Hello,

We build loading cells for small lathes, milling machines and moulding presses. For these we want a small six-axis arm of our own, about 2,000 a year. It stands on the cell's floor plate, takes parts out through the machine door and does some light assembly.

It must carry 5 kg, with the load's centre 50 mm in front of the tool face, and reach 901 mm from the shoulder axis to the wrist centre. In a hard stop the flange sees 150 N downward, at any reach. We need at least 300° of turn at the base and 450° of forearm roll, with 200°/s on the three main axes and 350°/s on the three of the wrist. If power fails, the arm must hold its load where it is. Two people lift it in, so 60 kg is the limit. With the roll at zero, the wrist and the 300 mm of forearm behind its centre must pass a slot 130 mm wide.

The floor plate has four M12 bolts on a 180 mm square, and two 6 mm pins at (-71, -95) and (71, 95) mm from its centre, x forward and y left. Tools fit ISO 9409-1-31.5-4-M5. Our control cabinet gives six 200 V three-phase servo outputs and 24 V. At the wrist we need four air lines for 4 mm hose, ten signal lines of 0.5 A and Ethernet. Nothing may hang outside the arm, because it catches on the doors. The cells are dry and indoors; IP40 is enough.

The arm should cost about 9,000 dollars to make, without the cabinet. We know you machine, cut gears, grind, work sheet, weld, paint and assemble in house, and buy castings, forgings, extrusions, mouldings, printed parts, composites and electronics from outside.

Regards

# The design

**What the arm has to hold and move**

The worst static case is the arm stretched level. The load's centre is then about 1.03 m from the shoulder axis: 5 × 9.81 × 1.03 = 51 N m. I allow 17 kg for everything beyond the elbow, centred near 0.64 m (107 N m), and about 15 N m for the lower arm. That makes roughly 170 N m at the shoulder, an estimate until the first arm is weighed. The same sum gives about 60 N m at the elbow. The 150 N blow adds 147 N m at the shoulder to the links' 122 N m, or about 270 N m.

Swinging the stretched arm about the base axis means turning about 14 kg m². A peak of 395 N m gives 28 rad/s², so full speed takes about 0.2 s.

**One strong side, one cable side**

The reach splits almost evenly: 448 mm of lower arm, then 451 mm of forearm set 42 mm above the elbow axis. √(451² + 42²) + 448 = 901 mm.

The lower arm could run between two shoulder bearings. That needs two cheeks bored in line and a second large bearing round the cables. Instead, the lower arm and the forearm each hang on one crossed roller bearing inside a reducer, on the left. The right cheeks carry cables and seals, but no bearing. The price is a tilting moment: a start of the base axis puts up to 395 N m across the shoulder bearing, so that unit is ordered for 440 N m. The base unit takes 550 N m, above the shoulder drive's peak reaction of 459 N m.

**Where each motor can sit**

At the shoulder, elbow and tool flange the motor stands on its axis, behind the reducer. This needs no belt or extra bearing.

The base axis must leave its centre free for cables, so its motor hangs 63 mm to the rear and drives a hollow reducer through 56 and 70 teeth. A belt would need a sliding motor and access for tensioning deep in the base; a dowelled gear case fixes the centres. At 4,800 rpm the teeth run at 14 m/s (π × 0.056 × 80), so they are hardened and run in oil.

Forearm roll also needs a hollow centre, for the air hoses. Its motor lies above and behind the reducer and drives it by a 30:48 belt.

At wrist pitch, a motor on the axis would reach 24.5 + 19 + 72 = 115.5 mm from the middle, and the slot leaves 65. So that motor lies across the fork, 87 mm behind the axis, with a 1:1 belt to a flat reducer. The fork is 112 mm wide over its covers.

**Torque and speed, axis by axis**

Three motor sizes serve six axes: 750 W twice, 400 W once, 100 W three times. Buying fewer kinds helps the cost aim. The total ratios are 100, 120, 100, 80, 80 and 50. At the speeds chosen (288, 240, 300, 400, 405 and 600°/s) every motor stays below 5,500 rpm, within its 6,000.

Rated output torques are 153, 178, 87, 18, 15 and 5.4 N m. At the shoulder the reducer sets the figure: the motor alone would give 2.39 × 120 = 287 N m. Wrist pitch needs 5 × 9.81 × 0.132 = 6.5 N m for the load. The shoulder, at about 170 of 178 N m, has the least to spare.

Every motor has a spring-applied brake. At the shoulder it holds 3.2 × 120 = 384 N m, at the elbow 1.5 × 100 = 150 N m.

**Links that are also cable ducts**

The links must be stiff, closed and light. Milled from solid, the lower arm would need a block of about 154 × 169 × 596 mm, 42 kg of aluminium, most of it turned to chips. Welded plate would need many seams and still want machining. At 2,000 a year and this cost aim, gravity die casting in A356 wins: sand cores make the hollow boxes, heat treatment gives strength, and only seats, faces and holes are machined. The lower arm's beam has 7 mm walls and its drive cheek is a 6 mm box. The castings need draft, stock on machined faces, and core openings, some of which the covers then close.

Seven covers are die-cast in A380 with 2.5 mm walls, and two small ones at the wrist are moulded in PC-ABS. Flat covers are laser-cut. Gaskets are die-cut from 1 mm NBR and squeezed to 0.8 mm. Shafts, flanges and seal rings are turned, and cable brackets stamped.

**Getting cables past five joints**

The harness enters at the back of the base. A 570 mm stretch shares the base's turn between a loop on the floor and a plastic liner, 25.6 mm across at its narrowest. It crosses the shoulder in a free loop. At the elbow it winds round the motor's tail like a clock spring, from 1.6 to 2.3 turns.

Round cable through forearm roll would have to twist ±270° beside the hoses. Coiled flat circuits in cassettes carry power and signals there and across wrist pitch. The four hoses pass through the 19 mm bore of the roll shaft and twist along a 600 mm run.

A board in the lower arm reads all six encoders and reports over one link, which saves wires through the base. Its battery keeps the turn counts.

**Stops, including one beyond a full turn**

The base turns 340°, so one pin and one rubber-faced block suffice. Forearm roll covers 540°, which a fixed pin would block. A screw head on the shaft carries a loose ring round until the ring's tooth meets a rib, 5° past the range.

Polyurethane buffers stop the shoulder both ways and the elbow backward; a rubber-faced block stops the elbow forward. The one behind the shoulder sees 459 / 0.118 = 3.9 kN from the drive's peak torque alone, or 3.1 MPa on its 40 mm face.

**Bought parts**

Motors, reducers, belts, cassettes, seals, buffers and connectors are bought. The motors are built short, and five reducers are standard gear sets in special cases. Both cassettes and the largest seals are made to order, so they need early contracts.

**Building and repairing it**

The drives of shoulder, elbow and tool flange are joined on the bench. The base comes first: reducer, gear case with motor from behind, centre tube, swing. The lower arm then slides against the swing's left cheek and is screwed from outside; the elbow follows in the same way. Next come the extension, fork and tilt unit, then the cable housings, harness and covers. The shoulder drive comes out as one unit, with two M4 jacking holes to free it. Sync marks on every axis restore the zero.

**Check against the brief**

- 5 kg at 50 mm: not shown yet; the shoulder's 170 of 178 N m rests on estimated masses, so these must be summed part by part before release, and the arm tested at full stretch.
- Reach: met, 901 mm.
- 150 N at the flange: drives and brakes suffice on paper, the brakes with about 270 of 384 N m at the shoulder, 112 of 150 at the elbow and 13 of 26 at wrist pitch; the structure is to be tested.
- Base turn and forearm roll: met, 340° and 540°.
- Speeds: met; the slowest main axis makes 240°/s, the slowest wrist axis 400°/s.
- Holding without power: met by calculation, 384 N m against about 170 at the shoulder, 150 against about 60 at the elbow, and 0.32 × 80 = 26 against about 7 at wrist pitch and at forearm roll.
- Mass: specified as 54 kg, under the limit of 60; the first arm has to confirm it on the scales.
- 130 mm slot: met, 112 mm.
- Floor bolts, pins and tool flange: met; M12 holes on 180 mm, 6 mm holes at (-71, -95) and (71, 95), four M5 on 31.5 mm.
- Control supply: met; 200 V motors and 24 V brakes.
- Air, signals and Ethernet inside the arm: met; the four air ports have M5 threads, which take fittings for 4 mm hose, and Ethernet shares the round signal socket.
- IP40: to be tested.
- 9,000 dollars: not costed; a priced parts list is due before release. Castings near final shape, shared motor sizes, standard gear sets and single-sided bearings serve it.

Weak spots: the base stop sees 395 / 0.129 = 3.1 kN from the drive's peak torque, for which its M10 screw and both castings must still be worked out, and an unbraked run into it at full speed and reach (an estimated 177 J) would damage it. The two rubber-faced blocks give only about 2°, so stop and casting must be inspected after any crash. Before release, the base stop must be made to take the 177 J and the spin of motor and gears with the drive still pushing, and to give way far enough to keep the shoulder bearing within its 440 N m. That is at least 23° (177 / 440 = 0.40 rad), so turn and speed may have to come down toward the 300° and 200°/s asked for; the elbow's block and buffers need the same sum. The shoulder's buffers fall short too: the stretched arm brings about 123 J (½ × 14 × 4.19²), and the base bearing's 550 N m then asks for 0.22 rad, or 45 mm at the front buffer, which is 30 mm thick. They must be made deeper or give way to dampers. None of this is in the model yet; it still has the two blocks that give only about 2°. Wrist pitch and tool rotation have no stop pieces; wrist pitch must get one that acts before its cassette's 300° run out. Finger room at the roll axis's belt is tight and needs a trial on the first arm.

design.py (build123d, millimetres) builds the pieces and their assembly, and ends with product, the parts list, where each made piece names the folder of its shop programs. Its other words: bodies: what moves as one, the first standing still; joins: how the copies of a body hold; joints: a tree, each at 0 in the pose drawn; couples: gears, screws, belts and cables; followers: pushed along until they touch; order: each copy with the way it comes from, and how far; show: about six seconds of the product at work; stands: false if it is held, hung or bolted down; mounted: what a wall, door or bench holds; pushed: stays until it is moved on; yearly: how many are made in a year; spec: the ratings, loads, sizes and flows of such a product; drives: what moves each axis; tools: tool points with their payload; unit: two parts of one bought reducer or screw; harnesses: wires and cables with their ends, holds and runs, cut to length. Part 1 of 5:

FILE: design.py
"""Six-axis industrial arm, 5 kg payload, 901 mm reach."""

import math
from collections import defaultdict, namedtuple
from functools import cache

from build123d import *


# ---------------------------------------------------------------- sizes
# Each link has its own frame: x forward, y to the robot's left (the drive side), z up in the zero pose.
SHOULDER_Z, ARM_L, ELBOW_RISE, FOREARM_L, WRIST_L = 399, 448, 42, 451, 82
POSE = (0, -19.5, 65.5, 0, 44, 0)
RANGES = ((-170, 170), (-100, 130), (-200, 70), (-270, 270), (-130, 130), (-400, 400))
SPEEDS = (288, 240, 300, 400, 405, 600)

STOCK = 2  # left on cast faces that are machined
COVER_WALL, LUG_T = 2.5, 3  # LUG_T: cover metal under a screw head
GASKET_SHEET, GASKET_T = 1, 0.8  # as cut, and as the screws squeeze it
LEAD_IN, PLAY = 0.5, 0.04  # chamfer at each seat; a pilot is PLAY under its bore
PITCH = {2.5: 0.45, 3: 0.5, 4: 0.7, 5: 0.8, 6: 1, 8: 1.25, 10: 1.5}  # ISO 261 coarse
CLEAR = {2.5: 2.9, 3: 3.4, 4: 4.5, 5: 5.5, 6: 6.6, 8: 9, 10: 11, 12: 13.5}  # ISO 273 medium
HEAD_D = {2.5: 4.5, 3: 5.5, 4: 7, 5: 8.5, 6: 10, 8: 13, 10: 16}  # ISO 4762
KEY_AF = {2.5: 2, 3: 2.5, 4: 3, 5: 4, 6: 5, 8: 6, 10: 8}
SINK_D = {2.5: 5, 3: 6.5, 4: 8, 5: 10, 6: 11, 8: 16}
WASHER = {4: (4.3, 9, 0.8), 5: (5.3, 9, 1), 8: (8.4, 15, 1.6), 10: (10.5, 20, 2)}  # ISO 7089; M5 and M8 are ISO 7092
NUT_M8 = (13, 6.8)  # ISO 4032: across flats, height
LOCK_WASHER = {3: (3.2, 6, 0.4), 4: (4.3, 8, 0.5)}  # DIN 6798 A


def polar(r, angle, centre=(0, 0)):
    return centre[0] + r * math.cos(math.radians(angle)), centre[1] + r * math.sin(math.radians(angle))


def ring(pcd, count, start=None, centre=(0, 0)):
    """A bolt circle; it straddles the first axis unless a start angle is given."""
    start = 180 / count if start is None else start
    return [polar(pcd / 2, start + k * 360 / count, centre) for k in range(count)]


def grid(us, vs):
    return [(u, v) for u in us for v in vs]


def mirrored_u(notches):
    """Screw notches (u, v, the way they open), with their twins on the other side of u = 0."""
    return [*notches, *((-u, v, 180 - way) for u, v, way in notches if u)]


def mirrored_v(notches):
    return [*notches, *((u, -v, -way) for u, v, way in notches if v)]


CENTRE, AXIS_2, AXIS_3, AXIS_4 = [(0, 0)], [(0, SHOULDER_Z)], [(0, ARM_L)], [(0, ELBOW_RISE)]

# Servo motors, which their supplier builds short to order for robots: flange face at z = 0, shaft toward +z
Motor = namedtuple("Motor", "frame corner flange pilot pcd screw shaft shaft_l body_l brake_d brake_l encoder_d encoder_l rotor_d")
MOTOR_750 = Motor(80, 104, 8, 70, 90, 6, 16, 22, 60, 72, 24, 50, 18, 42)
MOTOR_400 = Motor(60, 80, 7, 50, 70, 4, 14, 20, 56, 56, 22, 46, 16, 30)
MOTOR_100 = Motor(40, 50.6, 5, 30, 45, 3, 8, 18, 38, 38, 20, 36, 14, 19)

# Strain wave units: output face at z = 0, input toward -z; nose, seat and length are depths under that face
# Unit 3 is a catalogue size 25; the others are standard gear sets in cases that their supplier builds to order
# out_d is also the crossed rollers' pitch circle: units 1 and 2 have oversize bearings, for tilting moments of 550 and 440 N m
Bolts = namedtuple("Bolts", "pcd count screw")
Pins = namedtuple("Pins", "pcd count d")  # the dowels that clock a link on an output flange
Reducer = namedtuple("Reducer", "nose_d nose flange_d seat tail_d length out_d out_t cup_d bore mount output pins back")
REDUCER_1 = Reducer(122, 28, 146, 42, 113, 60, 100, 22, 82, 36, Bolts(134, 12, 6), Bolts(76, 8, 8), Pins(76, 1, 6), Bolts(96, 8, 4))
REDUCER_2 = Reducer(113, 28, 138, 42, 113, 52, 92, 22, 82, 26, Bolts(125, 12, 6), Bolts(55, 8, 10), Pins(68, 1, 6), Bolts(96, 8, 4))
REDUCER_3 = Reducer(86, 26, 107, 36, 86, 46, 62, 18, 64, 20, Bolts(96, 12, 5), Bolts(42, 8, 8), Pins(48, 1, 4), Bolts(76, 8, 3))
REDUCER_4 = Reducer(72, 18, 93, 27, 72, 45, 62, 16, 51, 21, Bolts(82, 8, 5), Bolts(52, 8, 4), Pins(52, 1, 4), None)
REDUCER_5 = Reducer(62, 6, 76, 12, 60, 19, 52, 6.5, 43, 10, Bolts(70, 8, 3), Bolts(26, 8, 3), Pins(36, 1, 3), None)
REDUCER_6 = Reducer(50, 3, 64, 7, 51, 29, 34, 8, 36, 7, Bolts(57, 8, 3), Bolts(13.5, 6, 3), Pins(25, 2, 3), Bolts(45, 4, 3))
# Unit 5 holds a flat size 17 set, 60 across and 12.5 long: the crossed rollers lie round its cup, the input bearings inside it
ROLLER_RING_5, BACK_BEARING_5, FRONT_BEARING_5 = 11, (17, 23, 4), (5, 10, 4)  # length of the inner ring; bore, outside, width
OUT_1, OUT_2, OUT_3, OUT_4, OUT_5, OUT_6 = 221, 88, 76, 228, 24.5, 69  # each output face along its axis
SEAT_2, SEAT_3, SEAT_4 = OUT_2 - REDUCER_2.seat, OUT_3 - REDUCER_3.seat, OUT_4 - REDUCER_4.seat
FLANGE_2_T, FLANGE_3_T = 13, 10  # motor flanges
FLANGE_SCREW_L = {MOTOR_750: 14, MOTOR_400: 12}  # the motors' screws end in blind holes, under the land of the reducer's O-ring
OUT_PROUD, OUT_PILOT = 2, 1.5  # an output flange stands out of its case, and enters its link's pilot
Hub = namedtuple("Hub", "d depth spigot bolts")  # where a wave generator takes a gear or a pulley
HUB_1, HUB_4, HUB_5 = Hub(60, 64, 42, Bolts(52, 4, 3)), Hub(38, 48.7, 24, Bolts(31, 4, 3)), Hub(17, 19.5, 5, Bolts(12, 4, 2.5))
SPIGOT_L = 3  # of each hub
KEY_W, KEY_H, SHAFT_FLAT_DEPTH = 5, 2, 0.5  # ISO 773 key, as it stands out of the shaft; the flat on 8 mm shafts
OUT_1_CLOCK = -15  # leaves room between the screws for a cable bracket
CORD, CORD_GROOVE = 1.5, (2.1, 1.15)  # O-rings, and their grooves' width and depth
BACK_O_RING = {REDUCER_1: 85, REDUCER_2: 85, REDUCER_3: 66, REDUCER_6: 33}  # its bore, in the case's back face
DOWEL = {3: (8, 4), 4: (12, 7), 6: (12, 7)}  # ISO 2338: length, and how deep it is pressed in
DOWEL_TIGHT, DOWEL_SLIP = 0.03, 0.02  # its holes are reamed this much under and over
DOWEL_SLOT = 0.3  # the gear case's second dowel has this much room each way, along the line of the two
MARK_D = 3  # cutter for the sync marks, a pair across each joint that lines up at its zero

# Base
FOOT_HALF, FOOT_CORNER, FOOT_T, FOOT_PITCH = 107, 102, 14, 180
FOOT_DOWELS, FOOT_SEAT_R, FOOT_SEAT_Z = [(-71, -95), (71, 95)], 14, 13
BASE_R0, BASE_R1, BASE_H, BAND_R, BAND_H = 103.5, 120, 228, 118, 9
BOX_X, BOX_HALF, BOX_Z0, BOX_Z1 = -162, 66, 4, 212
DECK_Z, DECK_T, WELL_R = OUT_1 - REDUCER_1.seat, 16, 75  # the reducer's seat and the well over it
BOTTOM_D, BOTTOM_Z, BOTTOM_T, BOTTOM_SCREWS = 176, 7, 2, ring(164, 6)
PANEL, PANEL_Z, PANEL_T, BOX_MOUTH, SOCKET_BACK = (131, 204, 12), 108, 4, (110, 184, 8), 14  # connector plate
PANEL_SCREWS = grid((-60, 60), (22, PANEL_Z, 194))
Socket = namedtuple("Socket", "at barrel flange pitch")
POWER_SOCKET, LINK_SOCKET, USER_SOCKET = Socket((0, 72), 44, 52, 40), Socket((28, 135), 20, 28, 21), Socket((-28, 135), 20, 28, 21)
LAN_AT, EARTH_AT, AIR_INLETS = (0, 113), (40, 36), grid((-27, -9, 9, 27), (176,))
BASE_EARTH_X, BASE_EARTH_AT, PANEL_BRACKET = -90, (0, 188), (-34, 22)
STOP_BLOCK, STOP_ROUND = (28, 34, 14), 5  # the blow comes along x
STOP_R, STOP_PIN, STOP_PAD_Z = 138, [(129, 0)], 214  # the block and the pin that stop axis 1
STOP_CORE, STOP_CORE_H, STOP_SUNK = (18, 30, 3.5), 12, 5  # the steel core, and how deep it stands in its casting
STOP_SCREWS, STOP_FOOT = grid((0,), (-7.5, 7.5)), 6

# Axis-1 spur stage, in a bath of ISO VG 100 gear oil
MODULE, PINION_TEETH, WHEEL_TEETH, GEAR_W, BACKLASH = 1, 56, 70, 10, 0.06
GEAR_CENTRES = MODULE * (PINION_TEETH + WHEEL_TEETH) / 2
GEAR_CASE_H, GEAR_CASE_FLOOR, PINION_HUB = 23, 10, (30, 8)
GEAR_CASE_OUTLINE, OIL_FILL_X, OIL_FILL, OIL_DRAIN = [(0, 0, 54), (-95, 33, 10), (-95, -33, 10)], -104, (0, 17), (30, 0)
GEAR_LID_T, GEAR_LID_SCREWS, GEAR_SEAL = 3, grid((-98,), (-27, 27)) + grid((-66,), (-40.5, 40.5)), (35, HUB_1.spigot, 4)
GEAR_CASE_DOWELS = ring(REDUCER_1.back.pcd, 2)
GEAR_CASE_SCREWS = [p for p in ring(REDUCER_1.back.pcd, 8) if p[0] > -30]
# The bath's inner wall is a steel tube on the reducer's output flange; one lip in the case and one in the wheel run on its ground end
TUBE_BORE, TUBE_L, TUBE_PILOT_L, TUBE_TRACK_L, TUBE_FLANGE, TUBE_BOLTS, GRINDING_STOCK = 31, 91, 12, 28, (54, 3), Bolts(47, 4, 3), 0.1

# Swing
SKIRT_Z0, SKIRT_Z1, SKIRT_R, DOME_Z, LID_R, LUG_R = 230, 250, 122, 281, 60, 138
LUG_ROOT, LUG_TIP = (36, 257), (19, 249)  # width and top
LID_Z, LID_TOP, LID_SCREWS = 276, 294, [(*polar(53, a), a) for a in (0, 130, -130)]
SWING_WEB_Z, LID_OPENING_R, OUT_1_SUNK = OUT_1 + 19, 47, 10
SWING_SPLIT, SWING_PART, SWING_CROWN, SWING_CHEEK = -53, -82, -122, 62  # y of the cable housing's back and rim, its cover's crown, the drive cheek
SWING_CHEEK_R = 78
SWING_COVER_SCREWS = mirrored_u([(0, 470, 90), (*polar(71, 30, (0, SHOULDER_Z)), 30), (62, 346, -10), (54, 264, 25), (33, 237, -90)])
SWING_HOUSING_SCREWS, SWING_RIM_SCREWS = grid((-38, 38), (264,)), mirrored_u([(101, 240, 0)])
POSTS, POST_D, POST_L = grid((-16, 16), (243,)), 13, 38
CAP_Y, CAP_R, CAP_SCREWS = 98, 56, [(*polar(50, a, (0, SHOULDER_Z)), a) for a in (45, 135, 225, 315)]  # round cover on the drive cheek
SLEEVE_1 = (TUBE_BORE - 0.2, TUBE_BORE - 3.2, 114, 52, 3)  # outside, bore, length, flange, flange thickness
SLEEVE_SCREWS, SWING_EARTH_AT = ring(43, 2, 0), polar(38, 210)

# Hard stops of axis 2, and the rear one of axis 3: polyurethane buffers on studs, which are changed from outside
Buffer = namedtuple("Buffer", "d h stud stud_l")
FRONT_BUFFER_2, REAR_BUFFER_2, REAR_BUFFER_3 = Buffer(50, 30, 8, 20), Buffer(40, 40, 8, 12), Buffer(25, 15, 6, 10)
FRONT_STOP_2, FRONT_STOP_FLOOR, FRONT_STOP_ACCESS = (25, 203), 8, 20  # x and z of its face, flush in the beam, which the swing's lug meets
REAR_STOP_2_LEVER, REAR_STOP_WALL, STOP_GAP = 118, 12, 0.6  # it stands on the swing and meets the beam's back, which is this thick there
REAR_STOP_3_LEVER, REAR_STOP_3_Z, REAR_STOPS_3 = 107, 120, grid((0,), (-33, 33))  # a pair on the ridge meets the long cover
COVER_RIBS, COVER_RIB_T, COVER_RIB_Z, LEDGE_Y = (-13, -2, 11), 2.5, 96.5, 34  # ribs in that cover pass the blow to ledges in the housing
CASE_2_AT, CASE_3_AT = 90, 30  # the angle of each reducer's case on its link
WELL_2_Y, WELL_3_Y = 80, 70  # floors of the wells in which the reducers' screw heads run

# Hard stop of axis 4: a screw head on the shaft carries a loose ring round by its tooth, until that meets a rib in the extension
STOP_4_X, STOP_4_SEAT, STOP_4_OVERTRAVEL = 246, 21.3, 5
STOP_RING_D, STOP_RING_T, STOP_TOOTH_L, STOP_RIB_R = 65, 6, 10.5, 28.6
STOP_RING_SWING = (RANGES[3][1] + STOP_4_OVERTRAVEL) / 2  # each way, against the shaft and against the extension

# Lower arm
BARREL_R, BARREL_Y0, BARREL_Y1 = 77, -51, 56
BEAM_BACK, BEAM_HALF, BEAM_WALL = -70, 50, 7
BEAM_NIB, BEAM_NIB_Z = [(-6, -45, 1), (-1, -50.8, 1), (10, -50.5, 1.5), (13, -45, 1)], 88  # the short rib over the barrel's rim on the cable side
BEAM_ROWS = [(20, 48, 30, 52), (55, 48.5, 28, 48), (72, 49, 16, 33), (90, 49.5, 10, 26), (115, 50, 9, 24), (160, 50, 9, 24), (195, 51, 10, 24), (225, 60, 15, 26), (260, 61, 18, 30), (310, 61, 24, 34)]  # z, half width, x of the crease, x of the front
ARM_SPLIT, ARM_PART, ARM_CROWN, RIDGE_Z = 57, 86, 112, 300  # the cheeks' inner face, rim and crown; the ridge between them
ARM_OUTLINES = {  # circles (x, z, r) that the cheek's outline runs round; r < 0: hollow
    ARM_SPLIT: [(0, ARM_L, 71), (-60, 228, 12), (5, 228, 12), (94, 262, -75), (8, 364, 56)],
    ARM_PART: [(0, ARM_L, 69), (-58, 230, 12), (-7, 230, 12), (83, 256, -77), (8, 366, 54)],
    ARM_CROWN: [(0, ARM_L, 62), (-51, 232, 12), (-17, 232, 12), (78, 256, -82), (5, 372, 51)],
}
ARM_COVER_Z = 252
ARM_COVER_SCREWS = [(0, 511, 90), (61, 463, 10), (-61, 463, 170), (57, 382, -5), (-63, 382, 180), (24, 314, -40), (-63, 314, 180), (-2, 260, -20), (-62, 260, 200)]
ARM_HOUSING_SCREWS, ARM_RIM_SCREWS = [(-53, 273), (-4, 292)], [(5, 230, -90), (-58, 230, -90)]
ARM_CHEEK, RIDGE_STOP_X, MARK_2_AT = ARM_SPLIT + 2, -2, 20  # the drive cheek's milled face, the red block, the angle of the sync marks
CHEEK_WALL, CHEEK_WINDOW = 6, ((-26, 258), (44, 30, 12))  # the drive cheek is a closed box, whose core joins the beam's through the window
HUB_COVER_D, HUB_COVER_T, HUB_OPENING, HUB_COVER_SCREWS = 96, 2.5, 70, ring(84, 4)  # over the screws of reducer 3
HUB_COVER_Y, HUB_3_Y = ARM_CROWN - HUB_COVER_T - GASKET_T, OUT_3 + 15  # seats of that cover and of those screws
ARM_DOWELS, ARM_EARTH_AT = [(-56, 246), (7, 275)], (-48, 143)
ARM_WINDOW = ((-28, 269), (32, 30, 8))
SLIDE_PAD, SLIDE_PAD_Z, SLIDE_PAD_T = (102, 140, 46), 431, 1.5
HATCH_AT, HATCH, HATCH_Y, HATCH_T = (-29, 143), (74, 116, 10), 52, 2.5  # board cover on the drive side
HATCH_SCREWS = grid((-29, 29), (-52, 52))
BOARD, BOARD_T, BOARD_SCREWS, BOARD_GAP, STANDOFF_D = (52, 90), 1.6, grid((-22, 22), (-41, 41)), 10, 4.2
BOARD_CORNER, BOARD_HOLE, BOARD_PLUGS = 3, 3.2, {1: (8, -40), **{n: (21, 15 * (n - 4)) for n in range(2, 7)}, 7: (-8, -40)}
BOARD_CELL, CELL_PEGS, PEG_D = (-15.3, 7), [(6, 23.25), (-6, -23.25)], 2.64  # holder for an AA cell
BEAM_BRACKETS, BEAM_PAD_Y = [(-22, 110), (-29, 178)], -39
FACE_SEAL_2, FACE_SEAL_3 = (136, 150, 7), (112, 124, 8)  # bore, outside, free width, which is 1 more than fitted
SEAL_1, RING_1_D = (112, 124, 4), 156
TRACK_WALL, TRACK_LEAD_IN = 2.5, (0.8, 2.2)  # rings for the lips of axes 1 and 4, with the 20 degree lead-in of DIN 3760
TRACK_ROOM, TRACK_RELIEF_1, TRACK_RELIEF_4 = 0.5, (50, 16, 6.5), (16, 40, 6.5)  # the cable housings are milled clear where those rings overhang them
SWING_HUB_D = SEAL_1[0] - 2 * TRACK_WALL
WEAR_PLATE_2, WEAR_PLATE_3, WEAR_PLATE_T = (141, 153), (114, 128), 1  # for the lips of the face seals
SQUEEZE, LIP = 0.2, 0.5  # how far rubber is drawn into its seat, and a lip into its track
SWING_WINDOW, SWING_DOWELS = ((0, 259), (44, 26, 7)), grid((-72, 72), (244,))
RING_2, RING_3 = (125, 137), (110, 122)  # cable-side sealing ring and its radial seal

# Elbow housing and extension
ELBOW_R, ELBOW_HALF = 67, 55
HOUSING_ROWS = [  # x, half width, half width at the top, top, bottom
    (-64, 36, 30, 92, 10), (-58, 46, 39, 101, -4), (-40, 52, 45, 111, -30), (-15, 54, 49, 118, -50), (20, 54, 51, 121, -57),
    (70, 54, 52, 121, -51), (140, 54, 53, 120, -33), (209, 54, 53, 113, -24), (233, 54, 53, 109, -22)]
HOUSING_END, EXTENSION_END, FORK_START = 231, 295.5, 297
SCOOP, SCOOP_Y = [(-90, -90, 20), (160, -90, 20), (180, 15, 25), (112, 62, 40), (-90, 40, 20)], 52  # the flanks fall in where the cheeks pass
SEAM_TILT, SEAM_Z, SEAM_END = 7.5, 80, 222  # the long cover's seat, in a frame tipped by SEAM_TILT
TOP_COVER_SCREWS = mirrored_v([(-42, 39, 140), (22, 47, 90), (122, 47, 90), (212, 45, 90)])
LAMP_BOSS, LOAD_BOSS_X, LOAD_BOSS_Z, LOAD_PITCH = (-18, -12, 38), 221, 117, 30
EXTENSION_SCREWS = grid((-40, 40), (ELBOW_RISE - 40, ELBOW_RISE + 40))
EXTENSION_DOWELS = [(-45, ELBOW_RISE + 27), (45, ELBOW_RISE - 27)]
SEAL_4, SEAL_5, SEAL_6 = (80, 90, 5), (50, 58, 4), (40, 48, 4)  # radial seals: shaft, seat, width
HOUSING_BRACKET, HOUSING_EARTH = (92, 0, -28), (122, -26, -23)
PLUG_BRACKET_AT, PLUG_BRACKET = (151, 0, -19), (62, 27, 3)  # it carries the wrist's three plug pairs
PLUG_WINDOWS = {"power": (0, 24.5, 6), "signal": (-16, 12.5, 7), "user": (13.5, 12.5, 9)}  # y, z, and ways in each row of a Micro-Fit
CASSETTE_4_X, CASSETTE_4 = 258, (88, 72, 26)  # case, rotor, length
SHAFT_D, SHAFT_BORE, SHAFT_END, SHAFT_FLAT, SHAFT_SCREWS, SHAFT_DOWELS = 44, 19, 290, 19, ring(32, 4), ring(32, 2)

# HTD 3M belts, 6 wide
BELT_PITCH, BELT_W, BELT_T, BELT_Z, PITCH_LINE = 3, 6, 1.3, 11.5, 0.38
GROOVE_W, GROOVE_DEPTH, TOOTH_TIP_R, TEETH_W, PULLEY_LIP = 1.82, 1.28, 0.3, 6.6, 1.5
PULLEY_HUB_D, PULLEY_HUB_Z, PULLEY_SCREW_Z = 20, 4, 7.3
SMALL_TEETH, LARGE_TEETH = 30, 48
BELT_4_CENTRES, BELT_5_CENTRES = 47.2, 87
MOTOR_4_X, MOTOR_5_Y = 160, 33
PLATE, PLATE_T, PLATE_SLOTS = (42, 74), 3, 30

# Wrist, about the wrist centre
FORK_BACK, FORK_HALF_H, NOSE_R = FORK_START - FOREARM_L, 53, 42
FORK_GAP, FORK_SPLIT, FORK_PART, FORK_CROWN, FORK_THROAT = 30.5, -38, 44, 56, -56
FORK_BOSS_D, FORK_BOSS_L, FORK_WALL_X = SEAL_4[0] - 2 * TRACK_WALL, 10, -146
LEAD_HOLES, LEAD_HOLE_D, GROMMET_L = [polar(29.5, a) for a in (270, 212)], 13, 10  # a six-way Micro-Fit plug passes these holes
FORK_DOWELS, FORK_BAY_Y, FORK_BRACKET, FORK_WEB_Y, FORK_EARTH_AT = grid((-62,), (-32, 32)), 38, (-130, -19), 24, (-113.5, -34)
FORK_COVER_SCREWS = mirrored_v([(-79.5, 42.5, 90), (27, 27, 45)])
FORK_RIM_SCREWS = mirrored_v([(-144, 47, 135), (-68, 41, 90)])
BELT_COVER_SCREWS = FORK_COVER_SCREWS + FORK_RIM_SCREWS[::2]
PORT_X, PORT_Z, PORT_PLATE, PORT_CORNER = -118, 52, (41, 74, 8), 2
PORT_SCREWS, PORT_SOCKET, AIR_PORTS = grid((-11, 11), (-33, 33)), (0, -18), [(-10, 21), (10, 21), (-5.5, 6), (5.5, 6)]
MARK_X, MARK_Z, MARK_PITCH = -146, 59, 20  # calibration pad
CASSETTE_5_Y, CASSETTE_5, ROTOR_5_PILOT = -36, (69, 50, 8), 34
CASSETTE_5_SCREWS, ROTOR_5_SCREWS, TILT_EARTH_AT = [polar(31.75, a) for a in (0, 110, -110)], ring(42, 2), (-21, 0)
TILT_HALF, TILT_R, NECK_D = 29.5, 40, 63
TILT_WALL_Y, NECK_SEAT_X, OUT_5_GRIP = 21, 38, 2.2  # inside of the drive wall, end of the neck's bore, wall under the screw heads
TILT_OUTLINE = [(0, 0, TILT_R), (-19, 0, 33), (0, 0, TILT_R), (24, -22, 13), (24, 22, 13)]
TILT_BACK_X, TILT_BACK, TILT_BACK_SCREWS = -43, (40, 40, 5), mirrored_u([(16.5, 10, 0)]) + [(0, -16.5, -90)]
TILT_TOP_Z, TILT_TOP_X, TILT_TOP, TILT_TOP_SCREWS = 31, 15, (28, 40, 5), mirrored_v([(6, 16.5, 90)]) + [(25.5, 0, 0)]
SEAL_RING_D, SEAL_RING_T = 65, 7
NECK_RELIEF, NECK_RELIEF_Y = grid((-39.5,), (-45, 45)), 33.2  # where the cheeks make way for the neck
TOOL_D, TOOL_PCD, TOOL_RECESS = 40, 31.5, 20  # ISO 9409-1-31.5-4-M5

# Cable brackets: the tongue stands on x = 0, the foot lies toward +x
BRACKET_T, BRACKET_W, BRACKET_FOOT, BRACKET_HOLES = 1.5, 20, 13, grid((8.5,), (-6, 6))
TONGUES = {"Tie bracket": 29, "Coil bracket": 78, "Tie stem": 78, "Shoulder tie stem": 54, "Elbow tie stem": 68}
TIE_INSET, TIE_WINDOW = 8, (12, 4, 1.5)
SHOULDER_BRACKET, ELBOW_BRACKET = (MOTOR_750.frame / 2 + 2.5, 0), (MOTOR_400.frame / 2 + 0.5, 0)  # on the motor flanges; the coil bracket stands opposite the elbow's
SWING_BRACKET, CHEEK_BRACKET, ARM_BRACKET = (9, -30), (9, 308), (-6, 307)
TRAY_FLOOR = 6  # floor of the cable housings


# ---------------------------------------------------------------- sketches
def across(axis, level):
    """The plane square to an axis at that level; a sketch on it has the other two coordinates in their order."""
    return {"X": Plane.YZ.offset(level), "Y": Plane.XZ.offset(-level), "Z": Plane.XY.offset(level)}[axis[-1]]


def way_of(side):
    return Vector(*(float(side[0] + "1") * (axis == side[1]) for axis in "XYZ"))


def facing(side, level, spot=(0, 0)):
    """The place at that spot and level whose z looks toward a side, such as "-Y"."""
    plane = across(side, level)
    return Plane(plane.from_local_coords(tuple(spot[:2])), plane.x_dir, way_of(side)).location


def outline(circles, axis="Z", level=0, inset=0):
    """The face inside arcs and tangents that run anticlockwise round circles (u, v, r); r < 0 is a hollow."""
    circles = [(Vector(u, v), r - inset) for u, v, r in circles]
    normals = []
    for (a, ra), (b, rb) in zip(circles, circles[1:] + circles[:1]):
        normals.append(math.atan2((b - a).Y, (b - a).X) - math.acos((ra - rb) / (b - a).length))
    edges = []
    for k, (centre, r) in enumerate(circles):
        come, go = normals[k - 1], normals[k]
        turn = (go - come) % math.tau if r > 0 else -((come - go) % math.tau)
        rays = [Vector(math.cos(a), math.sin(a)) for a in (come, come + turn / 2, go)]
        after, r_after = circles[(k + 1) % len(circles)]
        edges += [Edge.make_three_point_arc(*(centre + ray * r for ray in rays)), Edge.make_line(centre + rays[2] * r, after + rays[2] * r_after)]
    return across(axis, level) * Face(Wire(edges))


def rounded(corners, inset=0, least=2):
    """The circles that round an anticlockwise polygon of corners (u, v, radius), drawn in by inset."""
    circles = []
    for before, (u, v, r), after in zip(corners[-1:] + corners[:-1], corners, corners[1:] + corners[:1]):
        come, go = (Vector(u, v) - Vector(*before[:2])).normalized(), (Vector(*after[:2]) - Vector(u, v)).normalized()
        r = max(r, inset + least) if come.cross(go).Z > 0 else -r
        centre = Vector(u, v) + Vector(-come.Y - go.Y, come.X + go.X) * (r / (1 + come.dot(go)))
        circles.append((centre.X, centre.Y, r - inset))
    return circles


def oblong(w, h, r, centre=(0, 0)):
    return [(centre[0] + i * (w / 2 - r), centre[1] + j * (h / 2 - r), r) for i, j in ((1, 1), (-1, 1), (-1, -1), (1, -1))]


def between(a, b, part):
    return [tuple(p + (q - p) * part for p, q in zip(one, other)) for one, other in zip(a, b)]


def flowing(rows, count):
    """Rows at even steps, on curves that pass through the given rows and never overshoot them."""
    steps = [math.hypot(b[0] - a[0], max(abs(v - u) for u, v in zip(a[1:], b[1:]))) for a, b in zip(rows, rows[1:])]
    rates = [[(v - u) / h for u, v in zip(a, b)] for a, b, h in zip(rows, rows[1:], steps)]
    slopes = [rates[0], *([2 * p * q / (p + q) if p * q > 0 else 0 for p, q in zip(a, b)] for a, b in zip(rates, rates[1:])), rates[-1]]
    out = []
    for i in range(count):
        s, k = i * sum(steps) / (count - 1), 0
        while k < len(steps) - 1 and s > steps[k]:
            s, k = s - steps[k], k + 1
        t, h = s / steps[k], steps[k]
        out.append([(1 + 2 * t) * (1 - t) ** 2 * a + t * (1 - t) ** 2 * h * p + t * t * (3 - 2 * t) * b + t * t * (t - 1) * h * q
                    for a, b, p, q in zip(rows[k], rows[k + 1], slopes[k], slopes[k + 1])])
    return out


# ---------------------------------------------------------------- features
def prism(circles, axis, start, end, draft=0):
    """An outline drawn from one level to another, narrowing by its draft angle."""
    with BuildPart() as feature:
        if draft:
            loft([outline(circles, axis, start), outline(circles, axis, end, abs(end - start) * math.tan(math.radians(draft)))], ruled=True)
        else:
            extrude(outline(circles, axis, start), abs(end - start), way_of("+-"[end < start] + axis))
    return feature.part


def turned(profile, axis="Z", centre=(0, 0)):
    """A profile of (radius, level) revolved about an axis."""
    profile = [p for p, before in zip(profile, profile[-1:] + profile[:-1]) if p != before]
    with BuildPart() as feature:
        revolve(Face(Wire.make_polygon([(r, 0, level) for r, level in profile])), Axis.Z)
    return facing("+" + axis, 0, centre) * feature.part


def rod(d, axis, start, end, centre=(0, 0), bore=0, draft=0):
    tip = d / 2 - abs(end - start) * math.tan(math.radians(draft))
    return turned([(bore / 2, start), (d / 2, start), (tip, end), (bore / 2, end)], axis, centre)


def arc_bar(r0, r1, a0, a1, axis, start, end, centre=(0, 0)):
    """A stretch of a ring, between two radii and two angles."""
    inner, outer = ([polar(r, a, centre) for a in (a0, (a0 + a1) / 2, a1)] for r in (r0, r1))
    edges = [Edge.make_three_point_arc(*outer), Edge.make_line(outer[2], inner[2]), Edge.make_three_point_arc(*inner[::-1]), Edge.make_line(inner[0], outer[0])]
    with BuildPart() as feature:
        extrude(across(axis, start) * Face(Wire(edges)), abs(end - start), way_of("+-"[end < start] + axis))
    return feature.part


def slab(axis, start, end):
    return prism(oblong(1400, 1400, 10), axis, start, end)


def notches(screws, width, axis, start, end, draft=2):
    """Recesses for screw heads that widen from their seat: U-shaped and open toward the rim, or round if no way is given."""
    return [prism([(u, v, width / 2), (*polar(16, way[0], (u, v)), width / 2 + 0.5)], axis, start, end, -draft) if way
            else rod(width, axis, start, end, (u, v), draft=-draft) for u, v, *way in screws]


def edges_between(part, one, other, gap=0.01):
    """The edges of a part along which the surfaces of two bodies meet."""
    shells = one.shell(), other.shell()
    return [e for e in part.edges() if all(s.distance_to(e @ t) < gap for t in (0.3, 0.7) for s in shells)]


def shell_with_notches(skin, room, screws, screw, axis, rim, crown, wall=COVER_WALL, lug=LUG_T):
    """A cover: its skin less its room, with a walled notch for each screw."""
    out, width = math.copysign(1, crown - rim), HEAD_D[screw] + 1.5
    with BuildPart() as hollow:
        add(room)
        add(notches(screws, width + 2 * wall, axis, rim - 2 * out, crown + 3 * out), mode=Mode.SUBTRACT)
    with BuildPart() as cover:
        add(skin)
        add(hollow.part, mode=Mode.SUBTRACT)
        add(notches(screws, width, axis, rim + lug * out, crown + 3 * out), mode=Mode.SUBTRACT)
    return cover.part


# A machined feature. kind: face, seat (a round pocket), fit (a seat to H7, with a lead-in), pocket, drill, sink (flat-bottomed), tap, ream,
# slot (for a dowel), mark (an end mill plunged at an edge) or sweep (an end mill of that size led round a ring, which leaves one tooth).
# side: where the tool comes from; top and floor: levels along that axis; island: a boss that a seat leaves standing; frame: where a slanted hole lies.
Cut = namedtuple("Cut", "kind name side spots size top floor island pitch frame", defaults=(0, None, Location()))
DRILL_POINT, TAP_RUN_OUT = 140, 2.5  # degrees; pitches of drilled hole under a thread


def faced(name, side, level):
    return Cut("face", name, side, [(0, 0)], None, level + STOCK * float(side[0] + "1"), level)


def sunk(kind, name, side, spots, size, top, depth):
    return Cut(kind, name, side, spots, size, top, top - depth * float(side[0] + "1"))


def tight_holes(name, side, spots, level, d=4, through=0):
    """Reamed holes that hold dowels."""
    return sunk("ream", name, side, spots, d - DOWEL_TIGHT, level, DOWEL[d][1] + through)


def slip_holes(name, side, spots, level, d=4, through=0, kind="ream"):
    """The holes that those dowels enter."""
    return sunk(kind, name, side, spots, d + DOWEL_SLIP, level, DOWEL[d][0] - DOWEL[d][1] + 1 + through)


def sync_mark(axis, side, spot, level, depth=6):
    return sunk("mark", f"sync mark of axis {axis}", side, [spot], MARK_D, level, depth)


def stud_holes(buffer, seat, spots):
    return Cut("tap", "buffer studs", "+Z", spots, buffer.stud, 0, -buffer.stud_l - 2 * PITCH[buffer.stud], frame=seat)


def tap_drill(cut):
    return round((cut.size - (cut.pitch or PITCH[cut.size])) * 20) / 20


def ream_drill(cut):
    return round((cut.size - 0.2) * 20) / 20


def cutter(cut):
    """What a feature takes away, with its mouth at z = 0."""
    depth = abs(cut.top - cut.floor)
    if cut.kind == "face":
        return slab("Z", -depth, 60)
    if cut.kind == "pocket":
        return prism(oblong(*cut.size), "Z", -depth, 0)
    if cut.kind == "sweep":
        r0, r1 = SHAFT_D / 2 - cut.size, STOP_RING_D / 2 + cut.size
        ends = [prism([(*polar(r, way * STOP_RING_SWING), cut.size / 2) for r in (r0, r1)], "Z", -depth, 0) for way in (-1, 1)]
        return arc_bar(r0, r1, -STOP_RING_SWING, STOP_RING_SWING, "Z", -depth, 0) + ends
    r, point = cut.size / 2, 1 / math.tan(math.radians(DRILL_POINT / 2))
    if cut.kind == "tap":
        core, deep = tap_drill(cut) / 2, depth + TAP_RUN_OUT * (cut.pitch or PITCH[cut.size])
        return turned([(0, 0), (r, 0), (r, -depth), (core, -depth), (core, -deep), (0, -deep - core * point)])
    if cut.kind == "ream":
        core, deep = ream_drill(cut) / 2, depth + 1
        return turned([(0, 0), (r, 0), (r, -depth), (core, -depth), (core, -deep), (0, -deep - core * point)])
    if cut.kind == "drill":
        return turned([(0, 0), (r, 0), (r, -depth), (0, -depth - r * point)])
    if cut.kind == "slot":
        return prism([(0, way * DOWEL_SLOT, r) for way in (-1, 1)], "Z", -depth, 0)
    if cut.kind == "fit":
        return turned([(0, 0), (r + LEAD_IN, 0), (r, -LEAD_IN), (r, -depth), (0, -depth)])
    return rod(cut.size, "Z", -depth, 0, bore=cut.island)


def machine(cuts, frame=Location()):
    """Takes the machined features out of the part that is being built."""
    for cut in cuts:
        tool = cutter(cut)
        add([frame * cut.frame * facing(cut.side, cut.top, spot) * tool for spot in cut.spots], mode=Mode.SUBTRACT)


def crosswise(spots):
    return [(-v, u) for u, v in spots]


def shifted(spots, by):
    return [(p[0] + by[0], p[1] + by[1]) for p in spots]


def cover_holes(screws, screw, side, rim, lug=LUG_T):
    return [Cut("drill", "screw holes", side, screws, CLEAR[screw], rim + lug * float(side[0] + "1"), rim)]


def gasket_under(cover, side, rim):
    """A flat gasket with the shape of a cover's rim, lying on z = 0."""
    plane = across(side, rim)
    seats = [f for f in cover.faces().filter_by(GeomType.PLANE).filter_by(plane) if abs(plane.to_local_coords(f.center()).Z) < 0.01]
    with BuildPart() as gasket:
        extrude(plane.location.inverse() * max(seats, key=lambda f: f.area), GASKET_SHEET, (0, 0, 1))
    return gasket.part


# ---------------------------------------------------------------- base
def box_section(inset=0):
    return rounded([(BOX_HALF, BOX_Z1 - 1, 12), (0, BOX_Z1 + 1.5, 200), (-BOX_HALF, BOX_Z1 - 1, 12),
                    (-BOX_HALF, BOX_Z0 + 2.5, 12), (0, BOX_Z0, 200), (BOX_HALF, BOX_Z0 + 2.5, 12)], inset)


@cache
def base_skin():
    corners = [(*polar(*p), r) for k in range(4) for p, r in (((FOOT_HALF, 90 * k), 600), ((FOOT_CORNER * math.sqrt(2), 90 * k + 45), 13))]
    cone = turned([(0, 1), (BASE_R0, 1), (BASE_R1, BASE_H - 4), (BASE_R1 - 4, BASE_H + STOCK), (0, BASE_H + STOCK)])
    with BuildPart() as skin:
        with BuildSketch(Plane.XZ) as section:
            Polygon((0, -STOCK), (150, -STOCK), (150, FOOT_T), (BASE_R0 + 1.5, FOOT_T), (BASE_R0, 32), (0, 32), align=None)
            fillet(section.vertices().sort_by_distance((BASE_R0, FOOT_T, 0))[0], 14)
        revolve(axis=Axis.Z)
        add(prism(rounded(corners), "Z", -5, 40), mode=Mode.INTERSECT)
        seats = grid(*[(FOOT_SEAT_R - FOOT_PITCH / 2 - 30, FOOT_PITCH / 2 - FOOT_SEAT_R + 30)] * 2)
        add([prism(oblong(60, 60, FOOT_SEAT_R, at), "Z", FOOT_SEAT_Z, 40) for at in seats], mode=Mode.SUBTRACT)  # washer seats, cast and not spot-faced
        add(cone)
        add(prism(box_section(), "X", BOX_X - STOCK, -60))
        add(prism(oblong(48, 44, 6, (4 - STOP_R, 0)), "Z", BOX_Z1 - 3, STOP_PAD_Z, 10))
    return skin.part


@cache
def base_core():
    under, bore = DECK_Z - DECK_T, REDUCER_1.tail_d / 2 - STOCK
    with BuildPart() as core:
        add(turned([(0, -25), (WELL_R, -25), (WELL_R, 14), (90, 14), (95, 19), (109, 214), (104, 219), (86, 219), (81, 214), (81, under + 10), (71, under),
                    (bore, under), (bore, DECK_Z + STOCK), (WELL_R - STOCK, DECK_Z + STOCK), (WELL_R - STOCK, BASE_H + 25), (0, BASE_H + 25)]))
        add(prism(oblong(*BOX_MOUTH, (0, PANEL_Z)), "X", BOX_X - 25, -90))
        add(prism(oblong(BOX_MOUTH[0], under - 16, 8, (0, (under + 16) / 2)), "X", -95, -45))
        add(rod(14, "X", -79, BASE_EARTH_X - STOCK, BASE_EARTH_AT, draft=4), mode=Mode.SUBTRACT)
    return core.part


FOOT_BOLTS = grid(*[(-FOOT_PITCH / 2, FOOT_PITCH / 2)] * 2)
BASE_CUTS = [
    faced("foot", "-Z", 0),
    Cut("seat", "bottom cover recess", "-Z", CENTRE, BOTTOM_D + 2, 0, BOTTOM_Z),
    Cut("tap", "bottom cover screws", "-Z", BOTTOM_SCREWS, 4, BOTTOM_Z, BOTTOM_Z + 8.5),
    Cut("drill", "foot bolt pilots", "-Z", FOOT_BOLTS, CLEAR[6], 0, 17),
    Cut("ream", "foot dowels", "-Z", FOOT_DOWELS, 6, 0, 18),
    faced("top", "+Z", BASE_H),
    Cut("seat", "band under the swing", "+Z", CENTRE, 2 * BAND_R + 28, BASE_H, BASE_H - BAND_H, 2 * BAND_R),
    Cut("pocket", "stop core seat", "+Z", [(-STOP_R, 0)], (STOP_CORE[1] + 0.1, STOP_CORE[0] + 0.1, STOP_CORE[2]), STOP_PAD_Z, STOP_PAD_Z - STOP_SUNK),
    sync_mark(1, "+Z", (0, BAND_R), BASE_H),
    Cut("fit", "sealing ring seat", "+Z", CENTRE, RING_1_D, BASE_H, BASE_H - 6),
    Cut("seat", "reducer well", "+Z", CENTRE, 2 * WELL_R, BASE_H - 6, DECK_Z),
    Cut("fit", "reducer pilot", "+Z", CENTRE, REDUCER_1.tail_d, DECK_Z, DECK_Z - DECK_T - 1),
    Cut("tap", "reducer screws", "+Z", ring(*REDUCER_1.mount[:2]), 6, DECK_Z, DECK_Z - DECK_T - 2),
    faced("connector face", "-X", BOX_X),
    Cut("tap", "connector plate screws", "-X", PANEL_SCREWS, 4, BOX_X, BOX_X + 10),
    Cut("sink", "earth lug", "-X", [BASE_EARTH_AT], 16, BASE_EARTH_X - STOCK, BASE_EARTH_X),
]
BASE_JIG = [Cut("drill", "foot bolts", "-Z", FOOT_BOLTS, CLEAR[12], 0, 17), sunk("tap", "stop block screws", "+Z", shifted(crosswise(STOP_SCREWS), (-STOP_R, 0)), 6, STOP_PAD_Z - STOP_SUNK, 12),
            Cut("tap", "earth screw", "-X", [BASE_EARTH_AT], 4, BASE_EARTH_X, BASE_EARTH_X + 7)]


def make_base():
    with BuildPart() as base:
        add(base_skin())
        add(base_core(), mode=Mode.SUBTRACT)
        machine(BASE_CUTS + BASE_JIG)
    return base.part


# ---------------------------------------------------------------- swing
def dome(bottom, inset=0, reach=SKIRT_R):
    """The swing's low cone on its skirt; with a longer reach, the cone runs on past the skirt."""
    slope = (DOME_Z - SKIRT_Z1) / (SKIRT_R - LID_R - 1)
    drop = inset * math.hypot(1, slope)
    return turned([(0, bottom), (reach, bottom), (reach, SKIRT_Z1 - drop - slope * (reach - SKIRT_R)), (LID_R + 1, DOME_Z - drop), (0, DOME_Z - drop)])


def skirted_dome(bottom):
    with BuildPart() as feature:
        add(dome(bottom))
        fillet(feature.edges().filter_by(GeomType.CIRCLE).filter_by_position(Axis.Z, SKIRT_Z1 - 1, SKIRT_Z1 + 1), 3)
    return feature.part


def keyhole(r, waist, waist_z, foot):
    """The cable cheek's outline: a circle about axis 2 on a neck."""
    return [(0, SHOULDER_Z, r), (-waist - 40, waist_z, -40), (10 - foot, 215, 10), (foot - 10, 215, 10), (waist + 40, waist_z, -40)]


def swing_crown(inset=0):
    """What lies inside the cable cover's crown: as round as the skirt at the bottom, flatter toward the top."""
    chord_y, sections = -70, []
    at_skirt = math.sqrt(SKIRT_R ** 2 - chord_y ** 2)
    for z, half in ((200, at_skirt), (250, at_skirt), (300, at_skirt + 8), (350, at_skirt + 20), (400, at_skirt + 28), (450, at_skirt + 31), (500, at_skirt + 32)):
        half -= inset * 1.2
        arc = Edge.make_three_point_arc((-half, chord_y, z), (0, SWING_CROWN + inset, z), (half, chord_y, z))
        sections.append(Face(Wire([arc, Edge.make_line(arc @ 1, arc @ 0)])))
    with BuildPart() as crown:
        loft(sections)
    return crown.part


SWING_RIM, SWING_TOP = keyhole(SWING_CHEEK_R - 1.5, 67, 335, 56), keyhole(64, 39, 325, 34)


def over_skirt(inset=0):
    return prism(oblong(400, 400, 5, (0, SKIRT_Z0 + 200 + inset)), "Y", SWING_SPLIT + 3, SWING_CROWN - 5, 1.2)  # drafted underside


def swing_cover_body(inset, start):
    with BuildPart() as cheek:
        loft([outline(between(SWING_RIM, SWING_TOP, t), "Y", SWING_PART + t * (SWING_CROWN - SWING_PART), inset * 1.15) for t in (-0.2, 1.05)], ruled=True)
    cone, crown = dome(200, inset, reach=150), swing_crown(inset)
    with BuildPart() as body:
        add(cheek.part)
        add(cone)
        add(slab("Y", SWING_PART + 6, SWING_CROWN - 1), mode=Mode.INTERSECT)
        fillet(edges_between(body, cheek.part, cone), 18 + inset)
        blended = body.part
        add(crown, mode=Mode.INTERSECT)
        if not inset:
            fillet([e for e in edges_between(body, blended, crown) if (e @ 0.5).Z > SKIRT_Z1 - 2 and (e @ 0.5).Y < SWING_PART + 5.9], 3)
        add(over_skirt(inset), mode=Mode.INTERSECT)
        add(slab("Y", start, SWING_CROWN - 5), mode=Mode.INTERSECT)
    return body.part


@cache
def swing_cable_cover_shell():
    rim = SWING_PART - GASKET_T
    return shell_with_notches(swing_cover_body(0, rim), swing_cover_body(COVER_WALL, rim + 1), SWING_COVER_SCREWS, 4, "Y", rim, SWING_CROWN)


SWING_CABLE_COVER_JIG = cover_holes(SWING_COVER_SCREWS, 4, "-Y", SWING_PART - GASKET_T) + [Cut("drill", "post holes", "-Y", POSTS, POST_D + 1, SWING_CROWN - 1, SWING_CROWN + 8)]


@cache
def make_swing_cable_cover():
    with BuildPart() as cover:
        add(swing_cable_cover_shell())
        machine(SWING_CABLE_COVER_JIG)
    return cover.part

@cache
def swing_cable_housing_casting():
    back, rim, floor = SWING_SPLIT + STOCK, SWING_PART - STOCK, SWING_SPLIT - TRAY_FLOOR
    with BuildPart() as cheek:
        loft([outline(SWING_RIM, "Y", back + 4, -1.8), outline(SWING_RIM, "Y", rim - 4, 0.3)], ruled=True)
    cone = skirted_dome(200)
    with BuildPart() as room:
        add(prism([(0, SHOULDER_Z, 72), (-102, 335, -40), (-42, 264, 12), (42, 264, 12), (102, 335, -40)], "Y", rim - 1, floor, 2.5))
        add(notches(SWING_COVER_SCREWS[1:4] + SWING_COVER_SCREWS[5:8], 9, "Y", rim - 2, floor + 1, 2.5), mode=Mode.SUBTRACT)
        add(notches(SWING_COVER_SCREWS[:1], 9, "Y", rim - 2, floor + 1, 2.5), mode=Mode.SUBTRACT)
    with BuildPart() as casting:
        add(cheek.part)
        add(cone)
        add(slab("Y", back, rim), mode=Mode.INTERSECT)
        fillet(edges_between(casting, cheek.part, cone), 18)
        add(over_skirt(), mode=Mode.INTERSECT)
        add(room.part, mode=Mode.SUBTRACT)
        add(rod(RING_2[0] - 4, "Y", floor - 1, back + 1, (0, SHOULDER_Z), draft=3), mode=Mode.SUBTRACT)
        add(notches(SWING_RIM_SCREWS, 11, "Y", SWING_SPLIT - 8, rim - 1, 2.5), mode=Mode.SUBTRACT)
    return casting.part


SWING_CABLE_HOUSING_CUTS = [
    faced("back", "+Y", SWING_SPLIT),
    Cut("fit", "seal seat", "+Y", [(0, SHOULDER_Z)], RING_2[1], SWING_SPLIT, SWING_SPLIT - 4),
    Cut("seat", "cable way", "+Y", [(0, SHOULDER_Z)], RING_2[0] + 2, SWING_SPLIT - 4, SWING_SPLIT - TRAY_FLOOR - 1),
    Cut("pocket", "cable window", "+Y", [SWING_WINDOW[0]], SWING_WINDOW[1], SWING_SPLIT, SWING_SPLIT - 16),
    Cut("drill", "inner screws", "+Y", SWING_HOUSING_SCREWS, CLEAR[5], SWING_SPLIT, SWING_SPLIT - 8),
    Cut("drill", "rim screws", "+Y", SWING_RIM_SCREWS, CLEAR[5], SWING_SPLIT, SWING_SPLIT - 9),
    slip_holes("dowels", "+Y", SWING_DOWELS, SWING_SPLIT),
    Cut("pocket", "seal track relief", "+Y", [(0, SKIRT_Z0 + TRACK_ROOM - TRACK_RELIEF_1[1] / 2)], TRACK_RELIEF_1, SWING_SPLIT, -SEAL_1[0] / 2 - TRACK_ROOM),
    faced("rim", "-Y", SWING_PART),
    Cut("tap", "cover screws", "-Y", SWING_COVER_SCREWS, 4, SWING_PART, SWING_PART + 10),
    Cut("tap", "transport posts", "-Y", POSTS, 6, SWING_PART, SWING_PART + 12),
]
SWING_CABLE_HOUSING_JIG = [Cut("tap", "bracket screws", "+Y", shifted(BRACKET_HOLES, CHEEK_BRACKET), 3, SWING_SPLIT, SWING_SPLIT - TRAY_FLOOR - 1)]


def make_swing_cable_housing():
    with BuildPart() as housing:
        add(swing_cable_housing_casting())
        machine(SWING_CABLE_HOUSING_CUTS + SWING_CABLE_HOUSING_JIG)
    return housing.part


REAR_STOP_2_SEAT = Pos(0, 0, SHOULDER_Z) * Rot(0, RANGES[1][0], 0) * facing("+X", BEAM_BACK - STOP_GAP - REAR_BUFFER_2.h, (0, REAR_STOP_2_LEVER))


@cache
def swing_skin():
    cone, drum = dome(200, reach=185), rod(2 * SKIRT_R, "Z", SKIRT_Z0 - STOCK, 500).rotate(Axis.Z, -90)
    with BuildPart() as cheek:
        add(prism([(0, SHOULDER_Z, 80), (-118, 290, -40), (-52, 215, 30), (52, 215, 30), (118, 290, -40)], "Y", SWING_CHEEK - STOCK, 135, 3))
        fillet(cheek.faces().sort_by(Axis.Y)[0].edges(), 6)
        add(slab("Z", 205, 510), mode=Mode.INTERSECT)
    with BuildPart() as blended:
        add([cone, cheek.part])
        fillet(edges_between(blended, cheek.part, cone), 14)
    with BuildPart() as lug:
        bottom = SKIRT_Z0 - STOCK
        loft([outline(oblong(w, top - bottom, 3, (0, (top + bottom) / 2)), "X", x) for (w, top), x in ((LUG_ROOT, SKIRT_R - 18), (LUG_TIP, LUG_R))], ruled=True)
        fillet(lug.faces().sort_by(Axis.X)[-1].edges(), 2)
    with BuildPart() as skin:
        add(blended.part)
        add(drum, mode=Mode.INTERSECT)
        fillet(edges_between(skin, blended.part, drum), 3)
        add(rod(SWING_HUB_D + 2 * STOCK, "Z", SKIRT_Z0, OUT_1 - OUT_PILOT - STOCK))
        add(lug.part)
        add(REAR_STOP_2_SEAT * prism([(0, 0, REAR_BUFFER_2.d / 2), (0, -30, REAR_BUFFER_2.d / 2 + 2)], "Z", 0, -16, -3))
        add(slab("Y", SWING_SPLIT - STOCK, -200), mode=Mode.SUBTRACT)
    return skin.part


@cache
def swing_cores():
    floor = SWING_WEB_Z
    with BuildPart() as main:
        add(turned([(0, floor), (98, floor), (102, 243), (102, 249), (62, 268), (0, 266)]))
        add([slab("Y", -41, -200), REAR_STOP_2_SEAT * prism([(0, 0, 9), (0, 12, 9)], "Z", -5, -34)], mode=Mode.SUBTRACT)
        add(turned([(0, floor), (LID_OPENING_R, floor), (LID_OPENING_R, LID_Z), (LID_R + 0.7, LID_Z), (LID_R + 0.7, 300), (LID_R - 4, 308), (0, 308)]))
        add(prism(oblong(*SWING_WINDOW[1], SWING_WINDOW[0]), "Y", -30, SWING_SPLIT - 22))
        add(prism(rounded([(70, 71, 6), (54, 96, 20), (0, 112, 90), (-54, 96, 20), (-70, 71, 6)]), "Z", 241, 318))
    with BuildPart() as hub:
        add(turned([(0, 35), (70, 35), (70, WELL_2_Y), (56, WELL_2_Y), (55, OUT_2 - OUT_PILOT - STOCK), (11, OUT_2 - OUT_PILOT - STOCK),
                    (11, CAP_Y + STOCK), (CAP_R - STOCK, CAP_Y + STOCK), (CAP_R - STOCK, 145), (0, 145)], "Y", (0, SHOULDER_Z)))
    return main.part, hub.part


OUT_1_SCREWS = ring(*REDUCER_1.output[:2], 22.5 + OUT_1_CLOCK)
SWING_CUTS = [
    faced("hub", "-Z", OUT_1 - OUT_PILOT),
    Cut("seat", "underside", "-Z", CENTRE, 2 * LUG_R + 6, OUT_1 - OUT_PILOT, SKIRT_Z0, SWING_HUB_D),
    Cut("fit", "reducer 1 pilot", "-Z", CENTRE, REDUCER_1.out_d, OUT_1 - OUT_PILOT, OUT_1),
    Cut("seat", "centre tube recess", "-Z", CENTRE, TUBE_FLANGE[0] + 2, OUT_1, OUT_1 + TUBE_FLANGE[1] + 4),
    Cut("seat", "sleeve bore", "-Z", CENTRE, TUBE_BORE, OUT_1 + TUBE_FLANGE[1] + 4, SWING_WEB_Z + 1),
    Cut("drill", "reducer 1 screws", "-Z", OUT_1_SCREWS, CLEAR[8], OUT_1, SWING_WEB_Z),
    tight_holes("reducer 1 dowel", "-Z", ring(*REDUCER_1.pins[:2], 180 + OUT_1_CLOCK), OUT_1, REDUCER_1.pins.d),
    Cut("tap", "stop pin", "-Z", STOP_PIN, 10, SKIRT_Z0, SKIRT_Z0 + 12.3),
    sync_mark(1, "-Z", (0, SKIRT_R), SKIRT_Z0),
    Cut("seat", "sleeve flange", "+Z", CENTRE, SLEEVE_1[3] + 1, SWING_WEB_Z, SWING_WEB_Z - SLEEVE_1[4]),
    Cut("sink", "reducer 1 screw heads", "+Z", OUT_1_SCREWS, SINK_D[8], SWING_WEB_Z, SWING_WEB_Z - OUT_1_SUNK),
    Cut("tap", "lid screws", "+Z", LID_SCREWS, 3, LID_Z, LID_Z - 11),
    Cut("tap", "sleeve screws", "+Z", SLEEVE_SCREWS, 3, SWING_WEB_Z - SLEEVE_1[4], OUT_1 + TUBE_FLANGE[1] + 2),
    faced("cable housing face", "-Y", SWING_SPLIT),
    Cut("tap", "cable housing screws", "-Y", SWING_HOUSING_SCREWS + SWING_RIM_SCREWS, 5, SWING_SPLIT, SWING_SPLIT + 11.5),
    tight_holes("cable housing dowels", "-Y", SWING_DOWELS, SWING_SPLIT),
    Cut("seat", "cheek face", "-Y", AXIS_2, 168, SWING_CHEEK - 3, SWING_CHEEK),
    sunk("seat", "wear plate seat", "-Y", AXIS_2, WEAR_PLATE_2[1] + 0.3, SWING_CHEEK, WEAR_PLATE_T),
    Cut("seat", "reducer 2 well", "-Y", AXIS_2, REDUCER_2.nose_d + 3, SWING_CHEEK + WEAR_PLATE_T, OUT_2 - OUT_PILOT),
    Cut("fit", "reducer 2 pilot", "-Y", AXIS_2, REDUCER_2.out_d, OUT_2 - OUT_PILOT, OUT_2),
    tight_holes("reducer 2 dowel", "-Y", ring(*REDUCER_2.pins[:2], centre=AXIS_2[0]), OUT_2, REDUCER_2.pins.d),
    sync_mark(2, "-Y", polar(SWING_CHEEK_R + 1.5, MARK_2_AT, AXIS_2[0]), SWING_CHEEK, 8),
    Cut("seat", "cover seat", "+Y", AXIS_2, 2 * CAP_R + 1.5, SKIRT_R + 1, CAP_Y),
    Cut("drill", "reducer 2 screws", "+Y", ring(*REDUCER_2.output[:2], centre=AXIS_2[0]), CLEAR[REDUCER_2.output.screw], CAP_Y, OUT_2 - 1),
    Cut("tap", "cover screws", "+Y", CAP_SCREWS, 4, CAP_Y, CAP_Y - 8),
]
SWING_JIG = [stud_holes(REAR_BUFFER_2, REAR_STOP_2_SEAT, CENTRE), Cut("tap", "bracket screws", "+Z", shifted(BRACKET_HOLES, SWING_BRACKET), 3, SWING_WEB_Z, SWING_WEB_Z - 8),
             Cut("tap", "earth screw", "+Z", [SWING_EARTH_AT], 4, SWING_WEB_Z, SWING_WEB_Z - 7)]


def make_swing():
    with BuildPart() as swing:
        add(swing_skin())
        add(swing_cores(), mode=Mode.SUBTRACT)
        machine(SWING_CUTS + SWING_JIG)
    return swing.part


def lid_body(inset, start):
    r, edge = LID_R - inset, DOME_Z - inset * 0.6
    with BuildPart() as body:
        with BuildSketch(Plane.XZ):
            with BuildLine():
                Polyline((0, LID_TOP - inset), (0, start), (r, start), (r - 0.4, edge))
                TangentArc((0, LID_TOP - inset), (r - 0.4, edge), tangent=(1, 0))
            make_face()
        revolve(axis=Axis.Z)
        add(prism(oblong(200, 200, 5, (0, SWING_SPLIT + 100.5 + inset)), "Z", start - 1, LID_TOP + 1, 3), mode=Mode.INTERSECT)
    return body.part


@cache
def swing_lid_shell():
    rim = LID_Z + GASKET_T
    return shell_with_notches(lid_body(0, rim), lid_body(COVER_WALL, rim - 1), [p[:2] for p in LID_SCREWS], 3, "Z", rim, LID_TOP)


SWING_LID_JIG = cover_holes(LID_SCREWS, 3, "+Z", LID_Z + GASKET_T)


@cache
def make_swing_lid():
    with BuildPart() as lid:
        add(swing_lid_shell())
        machine(SWING_LID_JIG)
    return lid.part


def cap_body(inset, start):
    side, drum = rod(2 * (CAP_R - inset), "Y", start, 130, AXIS_2[0], draft=2.5), rod(2 * (SKIRT_R - inset), "Z", 300, 500)
    with BuildPart() as body:
        add(side)
        add(drum, mode=Mode.INTERSECT)
        fillet(edges_between(body, side, drum), 1.5)
    return body.part


@cache
def swing_cover_shell():
    rim = CAP_Y + GASKET_T
    return shell_with_notches(cap_body(0, rim), cap_body(COVER_WALL, rim - 1), CAP_SCREWS, 4, "Y", rim, SKIRT_R)


SWING_COVER_JIG = cover_holes(CAP_SCREWS, 4, "+Y", CAP_Y + GASKET_T)


@cache
def make_swing_cover():
    with BuildPart() as cover:
        add(swing_cover_shell())
        machine(SWING_COVER_JIG)
    return cover.part


# ---------------------------------------------------------------- lower arm
def beam_section(half, crease, front, inset=0):
    """Square at the back, with two facets toward the front."""
    side = [(front, half - 24, 10), (crease, half - 0.4, 7), (-4, half, 30), (BEAM_BACK, half - 2, 12)]
    return rounded(side + [(x, -y, r) for x, y, r in reversed(side)], inset)


def arm_crown(hand, inset=0):
    """What lies inside a cheek's crown, which is flat at the elbow and sweeps in to the beam; hand is 1 on the left."""
    corners = [(0, 163, 5), (ARM_CROWN, 276, 120), (ARM_CROWN, 560, 5), (0, 560, 5)]
    return prism(rounded([(y * hand, z, r) for y, z, r in corners][::hand], inset), "X", -120, 120)


def cheek_outline(y):
    """The circles of a cheek's outline at that distance from the arm's middle."""
    inner, outer = (ARM_SPLIT, ARM_PART) if y <= ARM_PART else (ARM_PART, ARM_CROWN)
    return between(ARM_OUTLINES[inner], ARM_OUTLINES[outer], (y - inner) / (outer - inner))


def cable_cheek(start, end):
    inner, outer = ARM_OUTLINES[ARM_SPLIT], ARM_OUTLINES[ARM_PART]
    with BuildPart() as cheek:
        loft([outline(between(inner, outer, (y - ARM_SPLIT) / (ARM_PART - ARM_SPLIT)), "Y", -y) for y in (start, end)], ruled=True)
        add(arm_crown(-1), mode=Mode.INTERSECT)
    return cheek.part


def cable_cheek_room(floor, end):
    """The pocket behind the cable cover, with a boss for each cover screw but the lowest two."""
    with BuildPart() as room:
        add(prism([(0, ARM_L, 63), (-56, 276, 9), (-50, 265, 9), (-14, 265, 9), (83, 256, -84), (8, 366, 47)], "Y", end, floor, 2.5))
        add(notches(ARM_COVER_SCREWS[:-2], 9, "Y", end - 1, floor + 1, 2.5), mode=Mode.SUBTRACT)
    return room.part
